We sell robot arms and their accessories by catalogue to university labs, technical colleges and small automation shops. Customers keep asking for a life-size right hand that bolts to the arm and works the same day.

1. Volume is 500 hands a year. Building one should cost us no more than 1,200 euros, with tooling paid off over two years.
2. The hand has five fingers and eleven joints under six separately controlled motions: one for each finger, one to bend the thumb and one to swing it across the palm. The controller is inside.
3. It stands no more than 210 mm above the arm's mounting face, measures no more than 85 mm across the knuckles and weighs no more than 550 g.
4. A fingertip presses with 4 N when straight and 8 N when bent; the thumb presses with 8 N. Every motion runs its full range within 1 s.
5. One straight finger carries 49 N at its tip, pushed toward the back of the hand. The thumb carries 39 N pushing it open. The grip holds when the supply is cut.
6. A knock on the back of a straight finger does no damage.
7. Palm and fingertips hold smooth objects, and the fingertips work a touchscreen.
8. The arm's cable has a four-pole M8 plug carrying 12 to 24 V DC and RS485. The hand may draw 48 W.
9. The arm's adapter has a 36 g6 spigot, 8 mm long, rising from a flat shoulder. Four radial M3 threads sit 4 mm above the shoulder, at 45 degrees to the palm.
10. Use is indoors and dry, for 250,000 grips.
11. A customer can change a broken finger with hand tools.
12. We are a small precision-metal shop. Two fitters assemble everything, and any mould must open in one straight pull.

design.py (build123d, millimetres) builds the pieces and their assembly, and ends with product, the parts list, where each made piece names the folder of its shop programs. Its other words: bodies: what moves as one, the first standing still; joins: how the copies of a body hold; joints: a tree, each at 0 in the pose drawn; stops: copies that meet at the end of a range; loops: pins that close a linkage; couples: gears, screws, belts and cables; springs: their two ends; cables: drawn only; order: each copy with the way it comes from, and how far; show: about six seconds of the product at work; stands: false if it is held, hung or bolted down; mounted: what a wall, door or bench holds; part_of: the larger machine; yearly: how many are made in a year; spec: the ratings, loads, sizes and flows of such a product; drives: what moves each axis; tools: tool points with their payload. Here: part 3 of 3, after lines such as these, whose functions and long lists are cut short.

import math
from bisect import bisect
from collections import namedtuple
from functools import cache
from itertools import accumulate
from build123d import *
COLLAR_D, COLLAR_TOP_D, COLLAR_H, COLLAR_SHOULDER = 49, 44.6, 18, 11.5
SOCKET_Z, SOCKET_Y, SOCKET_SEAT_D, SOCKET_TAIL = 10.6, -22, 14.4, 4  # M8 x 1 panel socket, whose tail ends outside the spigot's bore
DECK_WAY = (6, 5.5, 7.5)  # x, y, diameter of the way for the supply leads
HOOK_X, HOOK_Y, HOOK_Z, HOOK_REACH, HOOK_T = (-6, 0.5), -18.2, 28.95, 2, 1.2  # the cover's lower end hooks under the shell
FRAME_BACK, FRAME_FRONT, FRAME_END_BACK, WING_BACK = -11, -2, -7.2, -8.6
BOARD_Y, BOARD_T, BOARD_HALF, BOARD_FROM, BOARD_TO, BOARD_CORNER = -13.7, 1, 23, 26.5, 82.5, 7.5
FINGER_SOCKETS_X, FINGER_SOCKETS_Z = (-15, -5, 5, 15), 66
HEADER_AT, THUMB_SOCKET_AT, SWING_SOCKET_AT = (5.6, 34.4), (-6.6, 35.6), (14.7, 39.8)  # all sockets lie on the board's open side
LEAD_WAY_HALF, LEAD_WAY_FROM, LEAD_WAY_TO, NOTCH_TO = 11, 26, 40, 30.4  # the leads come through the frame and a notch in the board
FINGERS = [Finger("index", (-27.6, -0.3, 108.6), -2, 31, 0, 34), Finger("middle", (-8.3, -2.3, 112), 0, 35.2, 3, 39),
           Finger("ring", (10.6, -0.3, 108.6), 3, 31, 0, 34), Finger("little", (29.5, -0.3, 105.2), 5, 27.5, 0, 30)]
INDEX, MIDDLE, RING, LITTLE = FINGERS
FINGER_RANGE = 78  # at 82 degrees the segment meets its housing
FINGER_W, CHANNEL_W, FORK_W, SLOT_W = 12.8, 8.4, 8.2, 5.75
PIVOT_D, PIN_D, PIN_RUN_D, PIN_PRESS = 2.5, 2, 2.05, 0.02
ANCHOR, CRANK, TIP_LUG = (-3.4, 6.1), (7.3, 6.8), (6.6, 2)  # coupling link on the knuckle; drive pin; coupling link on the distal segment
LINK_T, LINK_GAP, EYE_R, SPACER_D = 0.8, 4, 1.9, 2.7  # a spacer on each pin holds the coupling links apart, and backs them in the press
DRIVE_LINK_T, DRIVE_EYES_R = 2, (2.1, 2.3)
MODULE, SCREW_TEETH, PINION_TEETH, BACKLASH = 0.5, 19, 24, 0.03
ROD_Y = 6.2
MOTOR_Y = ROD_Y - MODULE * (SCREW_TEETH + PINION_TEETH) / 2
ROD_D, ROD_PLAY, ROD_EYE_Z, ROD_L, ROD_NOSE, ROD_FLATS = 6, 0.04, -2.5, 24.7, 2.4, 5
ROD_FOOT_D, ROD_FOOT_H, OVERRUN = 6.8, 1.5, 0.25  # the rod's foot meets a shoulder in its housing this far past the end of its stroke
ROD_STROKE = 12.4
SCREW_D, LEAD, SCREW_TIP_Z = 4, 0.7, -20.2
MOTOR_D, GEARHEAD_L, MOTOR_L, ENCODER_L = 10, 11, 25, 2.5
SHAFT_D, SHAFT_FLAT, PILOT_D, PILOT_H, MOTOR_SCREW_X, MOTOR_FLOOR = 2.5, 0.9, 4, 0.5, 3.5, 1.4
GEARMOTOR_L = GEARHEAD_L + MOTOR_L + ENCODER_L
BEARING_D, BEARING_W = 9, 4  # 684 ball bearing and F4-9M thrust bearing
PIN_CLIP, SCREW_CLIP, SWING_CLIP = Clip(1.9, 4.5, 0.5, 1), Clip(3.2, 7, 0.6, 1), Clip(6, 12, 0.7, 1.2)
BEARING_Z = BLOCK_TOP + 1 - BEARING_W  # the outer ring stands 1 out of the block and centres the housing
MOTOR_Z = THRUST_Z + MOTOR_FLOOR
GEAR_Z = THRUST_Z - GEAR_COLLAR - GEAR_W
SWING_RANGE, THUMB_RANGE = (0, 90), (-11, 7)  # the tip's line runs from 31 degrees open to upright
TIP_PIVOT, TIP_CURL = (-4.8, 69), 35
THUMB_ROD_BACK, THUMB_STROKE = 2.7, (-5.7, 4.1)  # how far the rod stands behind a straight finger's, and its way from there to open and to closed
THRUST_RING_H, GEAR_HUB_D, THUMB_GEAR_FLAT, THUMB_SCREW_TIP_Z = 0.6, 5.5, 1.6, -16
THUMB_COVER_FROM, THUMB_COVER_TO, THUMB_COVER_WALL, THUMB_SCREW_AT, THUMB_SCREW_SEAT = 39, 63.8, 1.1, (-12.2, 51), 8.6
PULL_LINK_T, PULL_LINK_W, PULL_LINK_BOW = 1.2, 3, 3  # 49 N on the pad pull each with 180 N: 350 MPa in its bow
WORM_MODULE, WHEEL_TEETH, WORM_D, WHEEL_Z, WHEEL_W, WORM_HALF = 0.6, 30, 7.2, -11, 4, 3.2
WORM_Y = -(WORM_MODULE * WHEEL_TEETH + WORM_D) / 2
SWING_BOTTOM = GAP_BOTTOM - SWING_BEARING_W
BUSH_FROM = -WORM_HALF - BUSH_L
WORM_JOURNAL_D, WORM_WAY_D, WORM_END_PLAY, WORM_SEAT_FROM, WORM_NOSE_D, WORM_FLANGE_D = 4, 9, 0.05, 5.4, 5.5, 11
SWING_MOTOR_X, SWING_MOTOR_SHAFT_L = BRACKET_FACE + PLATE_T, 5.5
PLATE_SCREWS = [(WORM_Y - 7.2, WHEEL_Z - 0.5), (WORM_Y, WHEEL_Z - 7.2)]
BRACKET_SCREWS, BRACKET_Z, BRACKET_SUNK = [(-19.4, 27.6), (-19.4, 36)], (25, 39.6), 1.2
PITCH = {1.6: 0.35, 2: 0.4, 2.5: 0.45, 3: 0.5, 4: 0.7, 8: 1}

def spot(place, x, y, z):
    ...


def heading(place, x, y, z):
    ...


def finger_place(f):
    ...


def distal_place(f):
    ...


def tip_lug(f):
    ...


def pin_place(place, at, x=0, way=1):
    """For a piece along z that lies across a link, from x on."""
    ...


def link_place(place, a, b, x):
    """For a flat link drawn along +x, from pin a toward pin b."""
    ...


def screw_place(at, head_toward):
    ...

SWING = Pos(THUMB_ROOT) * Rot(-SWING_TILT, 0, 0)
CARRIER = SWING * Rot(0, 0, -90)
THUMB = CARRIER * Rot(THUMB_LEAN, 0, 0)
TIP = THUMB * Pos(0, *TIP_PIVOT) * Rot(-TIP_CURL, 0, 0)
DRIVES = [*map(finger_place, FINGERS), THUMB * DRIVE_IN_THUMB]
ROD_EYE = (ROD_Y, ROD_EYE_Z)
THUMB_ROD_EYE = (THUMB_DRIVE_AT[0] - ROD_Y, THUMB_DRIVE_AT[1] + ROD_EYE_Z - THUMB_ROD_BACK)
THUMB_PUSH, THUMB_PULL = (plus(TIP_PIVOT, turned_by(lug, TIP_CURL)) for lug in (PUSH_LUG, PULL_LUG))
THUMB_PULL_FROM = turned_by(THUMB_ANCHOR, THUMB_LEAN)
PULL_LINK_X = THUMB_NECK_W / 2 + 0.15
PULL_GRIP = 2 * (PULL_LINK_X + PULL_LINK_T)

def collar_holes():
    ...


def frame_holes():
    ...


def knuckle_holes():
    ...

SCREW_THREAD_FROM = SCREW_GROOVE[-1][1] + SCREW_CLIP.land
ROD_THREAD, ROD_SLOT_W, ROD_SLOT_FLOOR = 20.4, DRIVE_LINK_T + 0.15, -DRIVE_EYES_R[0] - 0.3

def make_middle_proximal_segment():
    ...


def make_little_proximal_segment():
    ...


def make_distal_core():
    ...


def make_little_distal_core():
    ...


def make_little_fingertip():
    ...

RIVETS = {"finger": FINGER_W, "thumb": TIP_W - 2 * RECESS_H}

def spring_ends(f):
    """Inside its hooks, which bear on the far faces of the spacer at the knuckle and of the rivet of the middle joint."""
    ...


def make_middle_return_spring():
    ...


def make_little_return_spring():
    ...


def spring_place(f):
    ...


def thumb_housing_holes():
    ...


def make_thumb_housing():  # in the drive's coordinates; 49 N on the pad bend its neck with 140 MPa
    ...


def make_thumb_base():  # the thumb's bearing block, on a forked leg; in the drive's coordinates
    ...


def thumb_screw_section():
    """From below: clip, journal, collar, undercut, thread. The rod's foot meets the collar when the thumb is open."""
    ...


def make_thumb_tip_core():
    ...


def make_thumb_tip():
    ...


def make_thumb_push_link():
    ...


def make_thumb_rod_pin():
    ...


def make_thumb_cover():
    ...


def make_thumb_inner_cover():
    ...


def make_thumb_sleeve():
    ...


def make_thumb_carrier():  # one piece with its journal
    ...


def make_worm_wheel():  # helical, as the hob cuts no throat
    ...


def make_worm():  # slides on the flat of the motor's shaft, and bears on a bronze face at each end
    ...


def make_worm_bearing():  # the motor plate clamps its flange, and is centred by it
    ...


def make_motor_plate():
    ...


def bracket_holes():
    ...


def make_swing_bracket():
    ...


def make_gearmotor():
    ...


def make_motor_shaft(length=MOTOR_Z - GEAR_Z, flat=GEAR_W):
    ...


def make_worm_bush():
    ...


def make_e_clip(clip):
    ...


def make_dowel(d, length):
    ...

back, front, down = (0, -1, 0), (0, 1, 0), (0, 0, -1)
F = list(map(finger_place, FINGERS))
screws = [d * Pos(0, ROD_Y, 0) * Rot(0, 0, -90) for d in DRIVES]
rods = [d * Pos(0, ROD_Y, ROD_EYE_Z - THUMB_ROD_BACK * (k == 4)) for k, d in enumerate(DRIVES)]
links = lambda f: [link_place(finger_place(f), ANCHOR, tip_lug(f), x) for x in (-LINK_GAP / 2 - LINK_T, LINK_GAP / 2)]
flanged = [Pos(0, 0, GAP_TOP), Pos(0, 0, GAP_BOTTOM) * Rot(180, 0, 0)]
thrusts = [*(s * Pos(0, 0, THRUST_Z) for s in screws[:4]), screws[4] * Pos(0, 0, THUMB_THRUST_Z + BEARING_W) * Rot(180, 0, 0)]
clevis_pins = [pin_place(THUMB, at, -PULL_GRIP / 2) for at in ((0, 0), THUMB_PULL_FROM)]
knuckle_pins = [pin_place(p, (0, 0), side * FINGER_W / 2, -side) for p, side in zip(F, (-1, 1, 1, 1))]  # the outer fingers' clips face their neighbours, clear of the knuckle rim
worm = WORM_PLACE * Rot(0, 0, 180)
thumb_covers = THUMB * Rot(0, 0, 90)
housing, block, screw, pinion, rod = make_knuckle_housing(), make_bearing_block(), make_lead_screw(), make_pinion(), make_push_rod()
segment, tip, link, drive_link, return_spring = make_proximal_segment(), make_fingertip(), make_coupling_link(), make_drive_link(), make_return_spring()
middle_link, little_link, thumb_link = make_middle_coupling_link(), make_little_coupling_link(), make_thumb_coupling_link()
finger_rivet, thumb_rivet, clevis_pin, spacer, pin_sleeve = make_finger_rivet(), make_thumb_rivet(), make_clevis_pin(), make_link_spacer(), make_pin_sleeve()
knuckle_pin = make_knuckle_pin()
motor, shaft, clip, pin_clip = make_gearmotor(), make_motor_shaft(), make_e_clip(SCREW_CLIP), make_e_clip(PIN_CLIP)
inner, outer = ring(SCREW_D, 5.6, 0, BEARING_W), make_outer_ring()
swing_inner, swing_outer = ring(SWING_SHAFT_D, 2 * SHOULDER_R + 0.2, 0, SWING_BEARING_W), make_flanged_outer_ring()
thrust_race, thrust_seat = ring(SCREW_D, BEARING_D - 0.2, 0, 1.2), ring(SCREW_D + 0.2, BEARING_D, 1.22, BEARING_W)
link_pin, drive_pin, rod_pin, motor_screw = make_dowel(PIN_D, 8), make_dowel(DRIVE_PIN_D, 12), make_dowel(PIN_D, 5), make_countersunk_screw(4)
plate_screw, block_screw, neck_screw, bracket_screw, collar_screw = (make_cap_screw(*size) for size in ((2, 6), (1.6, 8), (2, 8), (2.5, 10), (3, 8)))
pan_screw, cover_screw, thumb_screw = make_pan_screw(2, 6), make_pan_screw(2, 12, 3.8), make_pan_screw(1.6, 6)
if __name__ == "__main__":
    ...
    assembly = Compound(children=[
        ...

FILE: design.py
        *[s * Pos(0, 0, BEARING_Z) * outer for s in screws],  # Screw bearing
        *[s * Pos(0, 0, BEARING_Z) * inner for s in screws],  # Screw bearing inner ring
        *[p * thrust_seat for p in thrusts],  # Thrust bearing
        *[p * thrust_race for p in thrusts],  # Thrust bearing race
        *[s * Pos(0, 0, BEARING_Z + BEARING_W) * clip for s in screws[:4]],  # Clip
        screws[4] * Pos(0, 0, GEAR_Z - SCREW_CLIP.t) * clip,  # Clip-5
        *[r * rod for r in rods],  # Push rod
        *[pin_place(p, ROD_EYE, -ROD_FLATS / 2) * rod_pin for p in F],  # Rod pin
        *[link_place(p, ROD_EYE, CRANK, -DRIVE_LINK_T / 2) * drive_link for p in F],  # Drive link
        *[pin_place(p, CRANK, -6) * drive_pin for p in F],  # Drive pin
        *[pin_place(p, CRANK, side * DRIVE_LINK_T / 2, side) * pin_sleeve for p in F for side in (1, -1)],  # Pin sleeve
        *[finger_place(f) * segment for f in (INDEX, RING)],  # Proximal segment
        finger_place(MIDDLE) * make_middle_proximal_segment(),  # Middle proximal segment-1
        finger_place(LITTLE) * make_little_proximal_segment(),  # Little proximal segment-1
        *[p * knuckle_pin for p in knuckle_pins],  # Knuckle pin
        *[pin_place(finger_place(f), (0, f.length), FINGER_W / 2, -1) * finger_rivet for f in FINGERS],  # Finger rivet
        *[distal_place(f) * make_distal_core() for f in FINGERS[:3]],  # Distal core
        distal_place(LITTLE) * make_little_distal_core(),  # Little distal core-1
        *[distal_place(f) * tip for f in FINGERS[:3]],  # Fingertip
        distal_place(LITTLE) * make_little_fingertip(),  # Little fingertip-1
        *[p * link for f in (INDEX, RING) for p in links(f)],  # Coupling link
        *[p * middle_link for p in links(MIDDLE)],  # Middle coupling link
        *[p * little_link for p in links(LITTLE)],  # Little coupling link
        *[pin_place(finger_place(f), at, -4) * link_pin for f in FINGERS for at in (ANCHOR, tip_lug(f))],  # Link pin
        *[pin_place(finger_place(f), at, -LINK_GAP / 2) * spacer for f in FINGERS for at in (ANCHOR, tip_lug(f))],  # Link spacer
        *[spring_place(f) * return_spring for f in (INDEX, RING)],  # Return spring
        spring_place(MIDDLE) * make_middle_return_spring(),  # Middle return spring-1
        spring_place(LITTLE) * make_little_return_spring(),  # Little return spring-1
        DRIVES[4] * make_thumb_housing(),  # Thumb housing-1
        DRIVES[4] * make_thumb_base(),  # Thumb base-1
        thumb_covers * make_thumb_cover(),  # Thumb cover-1
        thumb_covers * make_thumb_inner_cover(),  # Thumb inner cover-1
        *[THUMB * screw_place((side * THUMB_SCREW_SEAT, *THUMB_SCREW_AT), (side, 0, 0)) * thumb_screw for side in (1, -1)],  # Thumb cover screw
        THUMB * make_thumb_sleeve(),  # Thumb sleeve-1
        TIP * make_thumb_tip_core(),  # Thumb tip core-1
        TIP * make_thumb_tip(),  # Thumb tip-1
        link_place(THUMB, THUMB_ROD_EYE, THUMB_PUSH, -DRIVE_LINK_T / 2) * make_thumb_push_link(),  # Thumb push link-1
        *[link_place(THUMB, THUMB_PULL_FROM, THUMB_PULL, x) * thumb_link for x in (PULL_LINK_X, -PULL_LINK_X - PULL_LINK_T)],  # Thumb coupling link
        *[pin_place(THUMB, at, RIVETS["thumb"] / 2, -1) * thumb_rivet for at in (TIP_PIVOT, THUMB_PUSH)],  # Thumb rivet
        pin_place(THUMB, THUMB_PULL, -8) * make_dowel(PIN_D, 16),  # Lug pin-1
        pin_place(THUMB, THUMB_ROD_EYE, ROD_FLATS / 2, -1) * make_thumb_rod_pin(),  # Thumb rod pin-1
        *[p * clevis_pin for p in clevis_pins],  # Clevis pin
        *[p * Pos(0, 0, PULL_GRIP) * pin_clip for p in clevis_pins],  # Pin clip
        *[p * Pos(0, 0, FINGER_W) * pin_clip for p in knuckle_pins],  # Pin clip
        CARRIER * make_thumb_carrier(),  # Thumb carrier-1
        CARRIER * Pos(0, 0, WHEEL_Z) * make_worm_wheel(),  # Worm wheel-1
        *[CARRIER * p * swing_outer for p in flanged],  # Swing bearing
        *[CARRIER * p * swing_inner for p in flanged],  # Swing bearing inner ring
        CARRIER * Pos(0, 0, SWING_BOTTOM - SWING_CLIP.t) * make_e_clip(SWING_CLIP),  # Swing clip-1
        SWING * make_swing_bracket(),  # Swing bracket-1
        *[screw_place((x, FRAME_BACK + 2.6, z), back) * bracket_screw for x, z in BRACKET_SCREWS],  # Bracket screw
        worm * make_worm(),  # Worm-1
        worm * Pos(0, 0, BUSH_FROM) * make_worm_bush(),  # Worm bush-1
        worm * make_worm_bearing(),  # Worm bearing-1
        SWING * make_motor_plate(),  # Motor plate-1
        *[SWING * screw_place((SWING_MOTOR_X, *at), (1, 0, 0)) * plate_screw for at in PLATE_SCREWS],  # Plate screw
        worm * Pos(0, 0, SWING_MOTOR_X) * make_gearmotor(),  # Swing gearmotor-1
        worm * Pos(0, 0, SWING_MOTOR_X) * make_motor_shaft(SWING_MOTOR_SHAFT_L, 4),  # Swing gearmotor shaft-1
        *[worm * screw_place((x, 0, SWING_MOTOR_X - MOTOR_FLOOR), down) * motor_screw for x in (-MOTOR_SCREW_X, MOTOR_SCREW_X)],  # Motor screw
    ])


# ==== The product
def made(name, material, finish, **more):
    return {name: {"folder": name.lower().replace(" ", "_"), "material": material, "finish": finish, **more}}


def bought(names, what, **more):
    return {name: {"bought": what, **more} for name in names}


def thread(male, d, start, end):
    return {"male": male, "d": d, "pitch": PITCH[d], "from": list(start), "to": list(end)}


def tapped(holes):
    return [thread(False, h.d, h.at, Vector(h.at) + Vector(h.way) * h.depth) for h in holes if h.kind == "tap"]


AL, HARD_AL, FREE_STAINLESS = "aluminium 6061-T6", "aluminium 7075-T6", "stainless steel 303"
TEMPERED = "stainless steel 420"  # bar that is sold hardened and tempered, with a yield of 650 MPa; 5 kg on a straight finger bend the knuckle's pin to 400 MPa
RIVET_STOCK = "stainless steel 304"  # bright-drawn bar, which stretches 25 % and yields at 400 MPa; 5 kg on a straight finger shear the middle joint's rivet with 33 MPa
STRIP = "stainless spring steel 301"  # hard-rolled strip, with a yield of 750 MPa at the least
BLACK, BLACK_PLASTIC, BLACK_RUBBER = "black anodised", "#1c1e20 plastic", "#26282a rubber"
# The motor winds to 5 ohms and 4.6 mN m an ampere: 25000 rpm idle, 2.2 mN m at 20000 rpm and 0.5 A.
FINGER_MOTOR, SWING_MOTOR = (f"coreless gear motor 10 x 25 mm 12 V 5 W, planetary {ratio}:1, with Hall encoder" for ratio in (20, 28))
FACE_THREADS = [thread(False, 1.6, (x, 0, 0), (x, 0, 3.2)) for x in (-MOTOR_SCREW_X, MOTOR_SCREW_X)]
# Screws, rods, gears, worm and all pivots are put together with a synthetic PTFE grease, which lasts their life.
PIECES = {
    **made("Frame", HARD_AL, BLACK, threads=tapped(frame_holes())), **made("Collar", AL, BLACK, threads=tapped(collar_holes())), **made("Board", "FR4", "green plastic"),
    **made("Back cover", "PC-ABS", "#e4e4e8 paint"), **made("Light window", "acrylic", "#2fae74 plastic"), **made("Knuckle rim", "ABS", "chrome"),
    **made("Back shell", "PC-ABS", BLACK_PLASTIC), **made("Palm shell", "PC-ABS", BLACK_PLASTIC), **made("Glove", "silicone", BLACK_RUBBER),
    **made("Knuckle housing", HARD_AL, "aluminium", threads=tapped(knuckle_holes())), **made("Bearing block", AL, "aluminium"),
    **made("Lead screw", FREE_STAINLESS, "stainless steel", threads=[thread(True, SCREW_D, (0, 0, SCREW_TIP_Z), (0, 0, SCREW_THREAD_FROM))]), **made("Pinion", "brass C360", "brass"),
    **made("Push rod", "phosphor bronze", "bronze", threads=[thread(False, SCREW_D, (0, 0, -ROD_L), (0, 0, ROD_THREAD - ROD_L))]),
    **{k: v for size in ("", "Middle ", "Little ") for k, v in {**made((size + "proximal segment").capitalize(), HARD_AL, BLACK), **made((size + "coupling link").capitalize(), STRIP, "stainless steel"),
                                                                **made((size + "return spring").capitalize(), "spring steel", "blackened steel")}.items()},
    # The silicone tips are of a conductive grade, so that they work a touchscreen
    **made("Distal core", HARD_AL, BLACK), **made("Little distal core", HARD_AL, BLACK), **made("Fingertip", "silicone", BLACK_RUBBER), **made("Little fingertip", "silicone", BLACK_RUBBER),
    **made("Drive link", STRIP, "stainless steel"), **{k: v for kind in RIVETS for k, v in made(f"{kind.capitalize()} rivet", RIVET_STOCK, "stainless steel", set=True).items()},
    **made("Link spacer", "steel C45", "blackened steel"), **made("Pin sleeve", FREE_STAINLESS, "stainless steel"), **made("Clevis pin", TEMPERED, "stainless steel"), **made("Knuckle pin", TEMPERED, "stainless steel"), **made("Thumb rod pin", TEMPERED, "stainless steel"),
    **made("Thumb lead screw", FREE_STAINLESS, "stainless steel", threads=[thread(True, SCREW_D, (0, 0, THUMB_SCREW_TIP_Z), (0, 0, thumb_screw_section()[-3][1]))]),
    **made("Thumb gear", FREE_STAINLESS, "stainless steel"), **made("Thrust ring", STRIP, "stainless steel"),
    **made("Thumb housing", HARD_AL, BLACK, threads=tapped(thumb_housing_holes())), **made("Thumb base", HARD_AL, "aluminium"), **made("Thumb tip core", HARD_AL, BLACK), **made("Thumb tip", "silicone", BLACK_RUBBER),
    **made("Thumb push link", "steel C45", "blackened steel"), **made("Thumb coupling link", STRIP, "stainless steel"),
    **made("Thumb cover", "PC-ABS", BLACK_PLASTIC), **made("Thumb inner cover", "PC-ABS", BLACK_PLASTIC), **made("Thumb sleeve", "silicone", BLACK_RUBBER),
    **made("Thumb carrier", HARD_AL, "aluminium"), **made("Swing bracket", HARD_AL, "aluminium", threads=tapped(bracket_holes())), **made("Motor plate", HARD_AL, "aluminium"),
    **made("Worm wheel", "phosphor bronze", "bronze"), **made("Worm", TEMPERED, "stainless steel"), **made("Worm bearing", "phosphor bronze", "bronze"),
    **bought(["Gearmotor"], FINGER_MOTOR, finish="steel", grams=15, threads=FACE_THREADS), **bought(["Gearmotor shaft"], FINGER_MOTOR, finish="steel", grams=0.5),
    **bought(["Swing gearmotor"], SWING_MOTOR, finish="steel", grams=15, threads=FACE_THREADS), **bought(["Swing gearmotor shaft"], SWING_MOTOR, finish="steel", grams=0.5),
    **bought(["Screw bearing", "Screw bearing inner ring"], "BEARING 684"),
    # The thrust bearing has its own hardened washers; its seat is 0.2 wide, so that the radial bearing alone centres the screw.
    **bought(["Thrust bearing", "Thrust bearing race"], "thrust ball bearing F4-9M, 4 x 9 x 4", finish="steel", material="bearing steel 100Cr6", grams=0.6),
    **{name: {"bought": "flanged ball bearing F688, open, 8 x 16 x 4", "finish": "steel", "material": "bearing steel 100Cr6", "grams": grams} for name, grams in (("Swing bearing", 2.6), ("Swing bearing inner ring", 1))},
    **bought(["Socket"], "panel socket M8 x 1, 4 poles, 60 V 4 A, nickel-plated brass", finish="chrome", material="brass C360", grams=6, threads=[thread(True, 8, (0, 0, 0), (0, 0, -SOCKET_TAIL))]),
    **bought(["Socket insert"], "panel socket M8 x 1, 4 poles, 60 V 4 A, nickel-plated brass", finish="black plastic", material="PA6", grams=1),
    **bought(["Grommet"], "rubber grommet 5.5 x 7.5 for a 3.2 mm wall", finish=BLACK_RUBBER, material="rubber EPDM", grams=0.2),
    **bought(["Worm bush"], "oiled sintered bronze flanged bush 2 x 4 x 3", finish="bronze", material="sintered bronze", grams=0.2),
    **bought(["Clip"], "DIN6799 3.2"), **bought(["Pin clip"], "DIN6799 1.9"), **bought(["Swing clip"], "DIN6799 6"),
    **bought(["Lug pin"], "hardened dowel pin DIN 6325 2 x 16, 60 HRC, blackened", finish="blackened steel", material="bearing steel 100Cr6", grams=0.4),
    **{name: {"bought": f"hardened dowel pin DIN 6325 {size}, 60 HRC", "finish": "steel", "material": "bearing steel 100Cr6", "grams": grams}
       for name, size, grams in (("Rod pin", "2 x 5", 0.12), ("Link pin", "2 x 8", 0.2), ("Drive pin", "2.5 x 12", 0.46))},
    # Screws in metal are set with threadlocker.
    **bought(["Collar screw"], "ISO4762 M3x8"), **bought(["Bracket screw"], "ISO4762 M2.5x10"), **bought(["Neck screw"], "ISO4762 M2x8"), **bought(["Block screw"], "ISO4762 M1.6x8"),
    **bought(["Plate screw"], "ISO4762 M2x6"), **bought(["Board screw", "Shell screw"], "ISO7045 M2x6"), **bought(["Cover screw"], "TAPPING 2x12"), **bought(["Thumb cover screw"], "ISO7045 M1.6x6", finish="stainless steel"),
    **bought(["Motor screw"], "countersunk screw ISO 7046 M1.6 x 4", finish="steel", material="bolt steel 23MnB4", grams=0.07, threads=[thread(True, 1.6, (0, 0, -1), (0, 0, -4))]),
}
BODIES, JOINS, JOINTS, STOPS, LOOPS, COUPLES, SPRINGS, MOTORS, TOOLS, CABLES, ORDER = {"palm": ["Frame-1"]}, [], [], [], [], [], [], [], [], [], []
FLEX, RISE, DOWN, NEAR, FAR, BACK, FRONT = (-1, 0, 0), (0, 0, 1), (0, 0, -1), (1, 0, 0), (-1, 0, 0), (0, -1, 0), (0, 1, 0)


def pair(name, k):
    return [f"{name}-{2 * k - 1}", f"{name}-{2 * k}"]


def hinge(name, on, moves, place, at, axis=FLEX, **more):
    JOINTS.append({"name": name, "type": "hinge", "on": on, "moves": moves, "at": spot(place, 0, *at), "axis": heading(place, *axis), **more})


def loop(a, b, place, at):
    LOOPS.append({"between": [a, b], "at": spot(place, 0, *at), "axis": heading(place, *FLEX)})


def put(copies, place, way, travel, **more):
    return {"put": [copies] if isinstance(copies, str) else copies, "from": heading(place, *way), "travel": travel, **more}


def led(copy, place, *moves):
    return {"put": [copy], "path": [heading(place, *move) for move in moves]}


def overmoulded(name, core, skin, place):
    return {"group": name, "steps": [{"put": [core]}, put(skin, place, RISE, 40)]}


def screw_drive(name, k, on, block, screw, gear, stroke):
    """Motor, gears, screw and rod of drive k; gives the steps that put bearing and motor into its block."""
    place = DRIVES[k - 1]
    BODIES[f"{name} motor"] = [f"Gearmotor shaft-{k}", f"Pinion-{k}"]
    BODIES[f"{name} screw"] = [*dict.fromkeys([screw, gear]), f"Screw bearing inner ring-{k}", f"Thrust bearing race-{k}", f"Clip-{k}"]
    hinge(f"{name} motor", on, f"{name} motor", place, (MOTOR_Y, MOTOR_Z), RISE)
    hinge(f"{name} screw", on, f"{name} screw", place, (ROD_Y, BEARING_Z), RISE)
    JOINTS.append({"name": f"{name} rod", "type": "slide", "on": on, "moves": f"{name} rod", "at": spot(place, 0, ROD_Y, -20), "axis": heading(place, *RISE), "range": stroke})
    COUPLES.append({"follows": f"{name} screw", "drive": f"{name} rod", "ratio": -360 / LEAD, "between": [screw, f"Push rod-{k}"]})
    COUPLES.append({"follows": f"{name} motor", "drive": f"{name} screw", "ratio": -SCREW_TEETH / PINION_TEETH, "between": [f"Pinion-{k}", gear]})
    JOINS.extend([[f"Pinion-{k}", f"Gearmotor shaft-{k}", "glue"], [f"Clip-{k}", screw, "snap"]])
    return [{"put": [block]}, put([f"Screw bearing-{k}", f"Screw bearing inner ring-{k}"], place, RISE, 6), put([f"Gearmotor-{k}", f"Gearmotor shaft-{k}"], place, RISE, 14),
            put(pair("Motor screw", k), place, DOWN, 6)]


def lead(finish, d, *points):
    CABLES.append({"d": d, "finish": finish, "through": [[body, list(at), list(way)] for body, at, way in points]})

WORLD = Location()
ORDER.append({"put": ["Frame-1"]})
for k, (f, size, n) in enumerate(zip(FINGERS, ("", "Middle ", "", "Little "), (1, 1, 2, 1)), 1):
    place, name = finger_place(f), f.name
    own = lambda piece: (size + piece).capitalize()
    segment, links, coil = f"{own('proximal segment')}-{n}", pair(own("coupling link"), n), f"{own('return spring')}-{n}"
    core, skin = ("Little distal core-1", "Little fingertip-1") if f is LITTLE else (f"Distal core-{k}", f"Fingertip-{k}")
    pins, spacers, sleeves = (pair(piece, k) for piece in ("Link pin", "Link spacer", "Pin sleeve"))
    knuckle_pin, knuckle_clip, tip_rivet = f"Knuckle pin-{k}", f"Pin clip-{k + 2}", f"Finger rivet-{k}"  # the thumb has the first two clips
    head_way, clip_way = (FAR, RISE) if f is INDEX else (NEAR, DOWN)
    motor, housing, screw, rod = [f"Gearmotor-{k}", f"Gearmotor shaft-{k}"], f"Knuckle housing-{k}", f"Lead screw-{k}", f"Push rod-{k}"
    BODIES.update({f"{name} proximal": [segment, knuckle_pin, knuckle_clip, tip_rivet, coil], f"{name} distal": [core, skin], f"{name} coupler": [*links, *pins, *spacers],
                   f"{name} rod": [rod, f"Rod pin-{k}"], f"{name} drive link": [f"Drive link-{k}", f"Drive pin-{k}", *sleeves]})
    hinge(name, "palm", f"{name} proximal", place, (0, 0), range=[0, FINGER_RANGE])
    hinge(f"{name} middle joint", f"{name} proximal", f"{name} distal", place, (0, f.length))
    hinge(f"{name} coupler", "palm", f"{name} coupler", place, ANCHOR)
    steps = screw_drive(name, k, "palm", f"Bearing block-{k}", screw, screw, [-ROD_STROKE - OVERRUN, OVERRUN])
    STOPS.append({"joint": f"{name} rod", "at": OVERRUN, "between": [rod, housing]})
    hinge(f"{name} drive link", f"{name} rod", f"{name} drive link", place, ROD_EYE)
    loop(f"{name} coupler", f"{name} distal", place, tip_lug(f))
    loop(f"{name} drive link", f"{name} proximal", place, CRANK)
    JOINS += [[tip_rivet, segment, "stake"], [knuckle_clip, knuckle_pin, "snap"], *([p, l, "press"] for p in pins for l in links), [skin, core, "overmould"],
              [f"Rod pin-{k}", rod, "press"], *([f"Drive pin-{k}", held, "press"] for held in (f"Drive link-{k}", *sleeves))]
    a, b = spring_ends(f)
    SPRINGS.append({"copy": coil, "from": [f"{name} coupler", spot(place, *a)], "to": [f"{name} proximal", spot(place, *b)]})
    # 2.2 mN m through 20:1, 19:24 and the greased screw (80, 95 and 33 % efficient) is 78 N, on a lever of 6.5 mm at the least; at the limit of 1 A it is 157 N.
    # The tip's 4.4 N when straight take 0.45 N m, and its 9.8 N when bent 0.92, with spring and friction. The screw then holds without current.
    MOTORS.append({"joint": name, "by": motor, "rated": 0.5, "peak": 1, "speed": 115})
    TOOLS.append({"on": skin, "at": spot(distal_place(f), 0, *((13.4, 24) if f is LITTLE else (16.7, 33))), "payload_kg": 0.45})
    slant = tuple(Vector(0, *tip_lug(f)).sub(Vector(0, *ANCHOR)).normalized())
    steps += [put(f"@{name} guide", place, RISE, 45), put(pair("Block screw", k), place, DOWN, 10), put([f"Thrust bearing-{k}", f"Thrust bearing race-{k}"], place, DOWN, 6),
              put(screw, place, DOWN, 36), put(f"Clip-{k}", place, FRONT, 10), put(f"Pinion-{k}", place, DOWN, 6), put(f"Drive link-{k}", place, RISE, 8), put(f"Rod pin-{k}", place, NEAR, 10),
              put(links, place, slant, 8), put(spacers[0], place, BACK, 8), put(pins[0], place, NEAR, 12), put(segment, place, slant, 45), put(knuckle_pin, place, head_way, 16), put(knuckle_clip, place, clip_way, 8),
              put(sleeves, place, FRONT, 8), put(f"Drive pin-{k}", place, NEAR, 16), put(coil, place, tuple((b - a).normalized()), 36), put(spacers[1], place, FRONT, 8),
              put(f"@{name} tip", place, RISE, 14), put(tip_rivet, place, NEAR, 16), put(pins[1], place, NEAR, 14)]
    ORDER += [overmoulded(f"{name} tip", core, skin, place), {"group": f"{name} guide", "steps": [{"put": [housing]}, put(rod, place, DOWN, 48)]}, {"group": f"{name} finger", "steps": steps},
              put(f"@{name} finger", WORLD, FRONT, 25), put(pair("Neck screw", k), place, BACK, 14)]
    x, start = FINGER_SOCKETS_X[k - 1], spot(place, 0, MOTOR_Y - MOTOR_D / 2, MOTOR_Z + GEARMOTOR_L - 1.6)
    lead("grey plastic", 0.8, ("palm", start, (0, -0.6, -0.8)), ("palm", (x * 0.88, -15.6, BOARD_TO + 1.5), (0, -0.1, -1)), ("palm", (x * 0.95, -16, FINGER_SOCKETS_Z + 9), (0, 0, -1)), ("palm", (x, -16.2, FINGER_SOCKETS_Z + 2.6), (0, 0, -1)))

THUMB_SCREWS = [f"Block screw-{k}" for k in range(9, 13)]
BODIES.update({
    "thumb carrier": ["Thumb carrier-1", "Worm wheel-1", *pair("Swing bearing inner ring", 1), "Swing clip-1"], "worm": ["Worm-1", "Swing gearmotor shaft-1"],
    "thumb body": ["Thumb base-1", "Thumb housing-1", "Clevis pin-1", "Pin clip-1", "Gearmotor-5", "Screw bearing-5", "Thrust ring-1", "Thrust bearing-5", *pair("Motor screw", 5), *THUMB_SCREWS,
                   "Thumb cover-1", "Thumb inner cover-1", *pair("Thumb cover screw", 1), "Thumb sleeve-1"],
    "thumb tip": ["Thumb tip core-1", "Thumb tip-1", *pair("Thumb rivet", 1), "Lug pin-1"], "thumb coupler": [*pair("Thumb coupling link", 1), "Clevis pin-2", "Pin clip-2"],
    "thumb rod": ["Push rod-5", "Thumb rod pin-1"], "thumb push link": ["Thumb push link-1"]})
hinge("thumb swing", "palm", "thumb carrier", SWING, (0, WHEEL_Z), DOWN, range=SWING_RANGE)
hinge("worm", "palm", "worm", SWING * Pos(WORM_SEAT_FROM, 0, 0), (WORM_Y, WHEEL_Z), NEAR)
hinge("thumb", "thumb carrier", "thumb body", THUMB, (0, 0), range=THUMB_RANGE)
hinge("thumb tip joint", "thumb body", "thumb tip", THUMB, TIP_PIVOT)
hinge("thumb coupler", "thumb carrier", "thumb coupler", THUMB, THUMB_PULL_FROM)
OPEN_STOP, CLOSED_STOP = THUMB_STROKE[0] - OVERRUN, THUMB_STROKE[1] + OVERRUN
steps = screw_drive("thumb", 5, "thumb body", "Thumb base-1", "Thumb lead screw-1", "Thumb gear-1", [OPEN_STOP, CLOSED_STOP])
STOPS += [{"joint": "thumb rod", "at": OPEN_STOP, "between": ["Push rod-5", "Thumb lead screw-1"]}, {"joint": "thumb rod", "at": CLOSED_STOP, "between": ["Push rod-5", "Thumb housing-1"]}]
hinge("thumb push link", "thumb rod", "thumb push link", THUMB, THUMB_ROD_EYE)
loop("thumb coupler", "thumb tip", THUMB, THUMB_PULL)
loop("thumb push link", "thumb tip", THUMB, THUMB_PUSH)
COUPLES.append({"follows": "worm", "drive": "thumb swing", "ratio": WHEEL_TEETH, "between": ["Worm-1", "Worm wheel-1"]})
# The rod's 78 N act on a lever of 29 to 40 mm, and 88 N at the limit of 0.56 A. The swing has 28:1 and the worm's 30:1 (72 and 30 % efficient), and a limit of 0.73 A.
MOTORS += [{"joint": "thumb", "by": ["Gearmotor-5", "Gearmotor shaft-5"], "rated": 2.2, "peak": 2.5, "speed": 30},
           {"joint": "thumb swing", "by": ["Swing gearmotor-1", "Swing gearmotor shaft-1"], "rated": 0.4, "peak": 0.58, "speed": 140}]
TOOLS.append({"on": "Thumb tip-1", "at": spot(TIP, 0, 0.8, 15), "payload_kg": 1})
JOINS += [["Swing clip-1", "Thumb carrier-1", "snap"], *([b, "Swing bracket-1", "press"] for b in (*pair("Swing bearing", 1), "Worm bush-1", "Worm bearing-1")),
          *([f"Pin clip-{k}", f"Clevis pin-{k}", "snap"] for k in (1, 2)), *([r, "Thumb tip core-1", "stake"] for r in pair("Thumb rivet", 1)),
          ["Lug pin-1", "Thumb tip core-1", "press"], ["Thumb rod pin-1", "Push rod-5", "press"], ["Thumb tip-1", "Thumb tip core-1", "overmould"],
          ["Thumb sleeve-1", "Thumb cover-1", "snap"], ["Glove-1", "Palm shell-1", "snap"], ["Socket insert-1", "Socket-1", "press"], ["Grommet-1", "Collar-1", "snap"], ["Light window-1", "Back cover-1", "glue"]]
steps += [put("Thrust ring-1", THUMB, RISE, 6), put(["Thrust bearing-5", "Thrust bearing race-5"], THUMB, RISE, 8), put("Thumb lead screw-1", THUMB, RISE, 22), put("Push rod-5", THUMB, RISE, 18),
          put("Thumb housing-1", THUMB, RISE, 45), put(THUMB_SCREWS, THUMB, DOWN, 10), put("Thumb gear-1", THUMB, DOWN, 11), put("Clip-5", THUMB, BACK, 10), led("Pinion-5", THUMB, (0, 0, -2.7), (16, 0, 0)),
          put("Thumb push link-1", THUMB, RISE, 8), put("Thumb rod pin-1", THUMB, NEAR, 10)]
ORDER += [
    {"group": "swing motor", "steps": [{"put": ["Motor plate-1"]}, put(["Swing gearmotor-1", "Swing gearmotor shaft-1"], SWING, NEAR, 8), put(pair("Motor screw", 6), SWING, FAR, 6)]},
    {"group": "swing drive", "steps": [
        {"put": ["Swing bracket-1"]}, put("Worm bush-1", SWING, NEAR, 16), put(["Swing bearing-1", "Swing bearing inner ring-1"], SWING, RISE, 8),
        put(["Swing bearing-2", "Swing bearing inner ring-2"], SWING, DOWN, 6), put("Worm-1", SWING, NEAR, 16), put("Worm bearing-1", SWING, NEAR, 8),
        put("@swing motor", SWING, NEAR, 8), put(pair("Plate screw", 1), SWING, NEAR, 8), put("Worm wheel-1", SWING, FRONT, 22), put("Thumb carrier-1", SWING, RISE, 20), put("Swing clip-1", CARRIER, FAR, 12)]},
    put("@swing drive", WORLD, FRONT, 20), put(pair("Bracket screw", 1), WORLD, BACK, 16),
    # On the bench, the socket's leads are drawn through collar and grommet, and their contacts then clicked into their plug.
    {"group": "wrist", "steps": [{"put": ["Collar-1"]}, put("Grommet-1", WORLD, RISE, 8), put(["Socket-1", "Socket insert-1"], WORLD, BACK, 12)]},
    put("@wrist", WORLD, DOWN, 10), put([f"Collar screw-{k}" for k in range(1, 5)], WORLD, DOWN, 24),
    # Later on, glove and palm shell come off past the thumb when it is open and faces the palm.
    put("Palm shell-1", WORLD, FRONT, 40), put([f"Shell screw-{k}" for k in (5, 6, 7)], WORLD, FRONT, 26), put("Glove-1", WORLD, (-0.1, 1, -0.2), 45),
    {"group": "thumb", "steps": steps}, put("@thumb", SWING, (-0.3, 0, 1), 12), put("Clevis pin-1", THUMB, FAR, 24), put("Pin clip-1", THUMB, RISE, 8),
    *(led(link, THUMB, (side, 0, 0), (0, 0, 30)) for link, side in zip(pair("Thumb coupling link", 1), (2, -2))), put("Clevis pin-2", THUMB, FAR, 24), put("Pin clip-2", THUMB, RISE, 8),
    put("Thumb cover-1", THUMB, NEAR, 9), put("Thumb inner cover-1", THUMB, FAR, 12), put("Thumb cover screw-1", THUMB, NEAR, 8), put("Thumb cover screw-2", THUMB, FAR, 8),
    put("Thumb sleeve-1", THUMB, RISE, 90), overmoulded("thumb tip", "Thumb tip core-1", "Thumb tip-1", TIP), put("@thumb tip", THUMB, RISE, 16), put(pair("Thumb rivet", 1), THUMB, NEAR, 18), put("Lug pin-1", THUMB, NEAR, 18),
    # The board is screwed down first; then all seven leads are plugged in on its open side.
    put("Board-1", WORLD, BACK, 15), put([f"Board screw-{k}" for k in range(1, 5)], WORLD, BACK, 10),
    put("Back shell-1", WORLD, BACK, 25), put(pair("Shell screw", 1), WORLD, BACK, 14), put("Knuckle rim-1", WORLD, BACK, 20), put(pair("Shell screw", 2), WORLD, BACK, 14),
    {"group": "cover", "steps": [{"put": ["Back cover-1"]}, put("Light window-1", WORLD, BACK, 8)]},
    {"put": ["@cover"], "turn": {"at": [0, -21.5, HOOK_Z - 0.4], "axis": [1, 0, 0], "angle": 14}, "path": [[0, -0.5, 1.6], [0, -25, 0]]}, put(pair("Cover screw", 1), WORLD, FRONT, 22)]

# Supply: 12 to 24 V, 48 W at most (4 A at 12 V, 2 A at 24 V), from the wrist socket to the keyed header J1, through the slow 3 A fuse F1 and transistor Q1, which blocks a reversed supply, to rail VIN. U10 clamps that under the bridges' 35 V.
# Rail VIN feeds the six bridges U4 to U9, which pulse the 12 V motors and limit the fingers' to 1 A, the thumb's bend to 0.56 A and its swing to 0.73 A; U2 steps it down to 3.3 V, 0.6 A for controller U1, RS485 transceiver U3, encoders, lamp and beeper.
# Index, middle, ring, little: bridges U4 to U7, sockets J2 to J5. Thumb bend: U8, J6. Thumb swing: U9, and the low socket J7, under the cover's curved side. Each six-core ribbon carries its motor and its Hall encoder, which U1 counts.
# At their limits the six windings take 24 W together, and running at full load 36 W, within the supply's 48 W.
# Four fingers moving at 1 A and 12 V would take 48 W alone, so U1 caps the hand's total draw there.
# Screws and worm lock themselves, so there are no brakes; the stop button is the arm's, and cuts the supply.
# After that each drive finds its zero by opening against its stop at 0.2 A, so a part in the hand can't mislead it.
WAY_Z = LEAD_WAY_FROM + 2.4
for k, colour in enumerate(("white", "brown", "black", "red")):
    turn = math.radians(45 + 90 * k)
    u, v, (x, y, _), pin = 1.6 * math.cos(turn), 1.6 * math.sin(turn), DECK_WAY, HEADER_AT[0] + (k - 1.5) * 1.5
    lead(f"{colour} plastic", 1.2, ("palm", (u, SOCKET_Y + SOCKET_TAIL, SOCKET_Z + v), FRONT), ("palm", (x + (k - 1.5) * 1.25, y - 4.5, 10.4), (0.1, 1, 0)), ("palm", (x + (k - 1.5) * 1.25, y, COLLAR_H - 2), RISE),
         ("palm", (pin, 3.4, 23.6), (0, -0.5, 1)), ("palm", (pin, FRAME_FRONT, WAY_Z - 1), (0, -1, 0.1)), ("palm", (pin, FRAME_BACK, WAY_Z - 1.2), BACK), ("palm", (pin, BOARD_Y - BOARD_T - 1, HEADER_AT[1] - 3), RISE))
x, z = SWING_SOCKET_AT
lead("grey plastic", 0.8, ("palm", spot(SWING, SWING_MOTOR_X + GEARMOTOR_L - 1.6, WORM_Y, WHEEL_Z + MOTOR_D / 2), (0, -0.3, 1)), ("palm", (24, 1, z - 1), BACK), ("palm", (24, -12, z - 0.6), BACK),
     ("palm", (BOARD_HALF + 0.3, BOARD_Y - BOARD_T - 0.5, z), (-1, -1, 0)), ("palm", (x + 2.8, BOARD_Y - BOARD_T - 0.9, z), FAR))
in_thumb = lambda at, way: ("thumb body", spot(THUMB, *at), heading(THUMB, *way))
in_palm = lambda at, way: ("palm", spot(SWING, *at), heading(SWING, *way))
x, z = THUMB_SOCKET_AT
# The thumb's lead hangs in a free loop from carrier to bracket, which is as long at one end of the swing as at the other.
lead("grey plastic", 0.8, in_thumb((3.9, -8.6, 57.6), (0.8, -0.2, -0.6)), in_thumb((7.2, -8.4, 52), DOWN), in_thumb((7.4, -8.4, 38), DOWN), in_thumb((7.6, -7, 26), (0, 0.2, -1)), in_thumb((8.2, -1, 14), (0.2, 0.5, -1)),
     ("thumb carrier", spot(CARRIER, 9.6, 1, 8), heading(CARRIER, 0.5, 0.2, -1)), in_palm((-8, -12.4, 0), (0.2, -0.3, -1)), in_palm((-3, -14, -3.6), (1, -0.2, -0.1)), in_palm((9, -18, -4.6), (1, -0.4, -0.2)),
     ("palm", (x, FRAME_FRONT, WAY_Z + 3), (0, -1, -0.5)), ("palm", (x, FRAME_BACK - 1, WAY_Z), BACK), ("palm", (x, BOARD_Y - BOARD_T - 1.5, z - 2.8), RISE))

FIST = {f.name: FINGER_RANGE for f in FINGERS}
product = {
    "name": "Five-finger robot hand", "yearly": 500, "pieces": PIECES, "bodies": BODIES, "joins": JOINS, "joints": JOINTS, "stops": STOPS, "loops": LOOPS, "couples": COUPLES, "springs": SPRINGS,
    "drives": MOTORS, "tools": TOOLS, "cables": CABLES, "order": ORDER, "stands": False, "mounted": ["Collar-1"], "part_of": "robot arm",
    "show": [{"move": {"thumb": THUMB_RANGE[0]}, "seconds": 0.7}, {"move": FIST, "seconds": 0.9}, {"move": {"index": 0, "middle": 0}, "seconds": 0.8},
             {"move": {"thumb swing": 88}, "seconds": 0.8}, {"move": {"index": 36, "thumb": -1}, "seconds": 0.9}, {"light": True, "seconds": 0.5},
             {"move": {**dict.fromkeys(FIST, 0), "thumb": THUMB_RANGE[0]}, "seconds": 0.8}, {"move": {"thumb swing": 0, "thumb": 0}, "seconds": 0.8}],
    # One straight finger holds 5 kg, and the thumb what four fingers press.
    "spec": {"grams": 457, "size": [None, None, 187], "volts": 24, "watts": 48,
             "loads": [{"on": "Distal core-2", "newtons": 49, "way": list(BACK)}, {"on": "Thumb tip core-1", "newtons": 39, "way": list(heading(TIP, *BACK))}]},
}
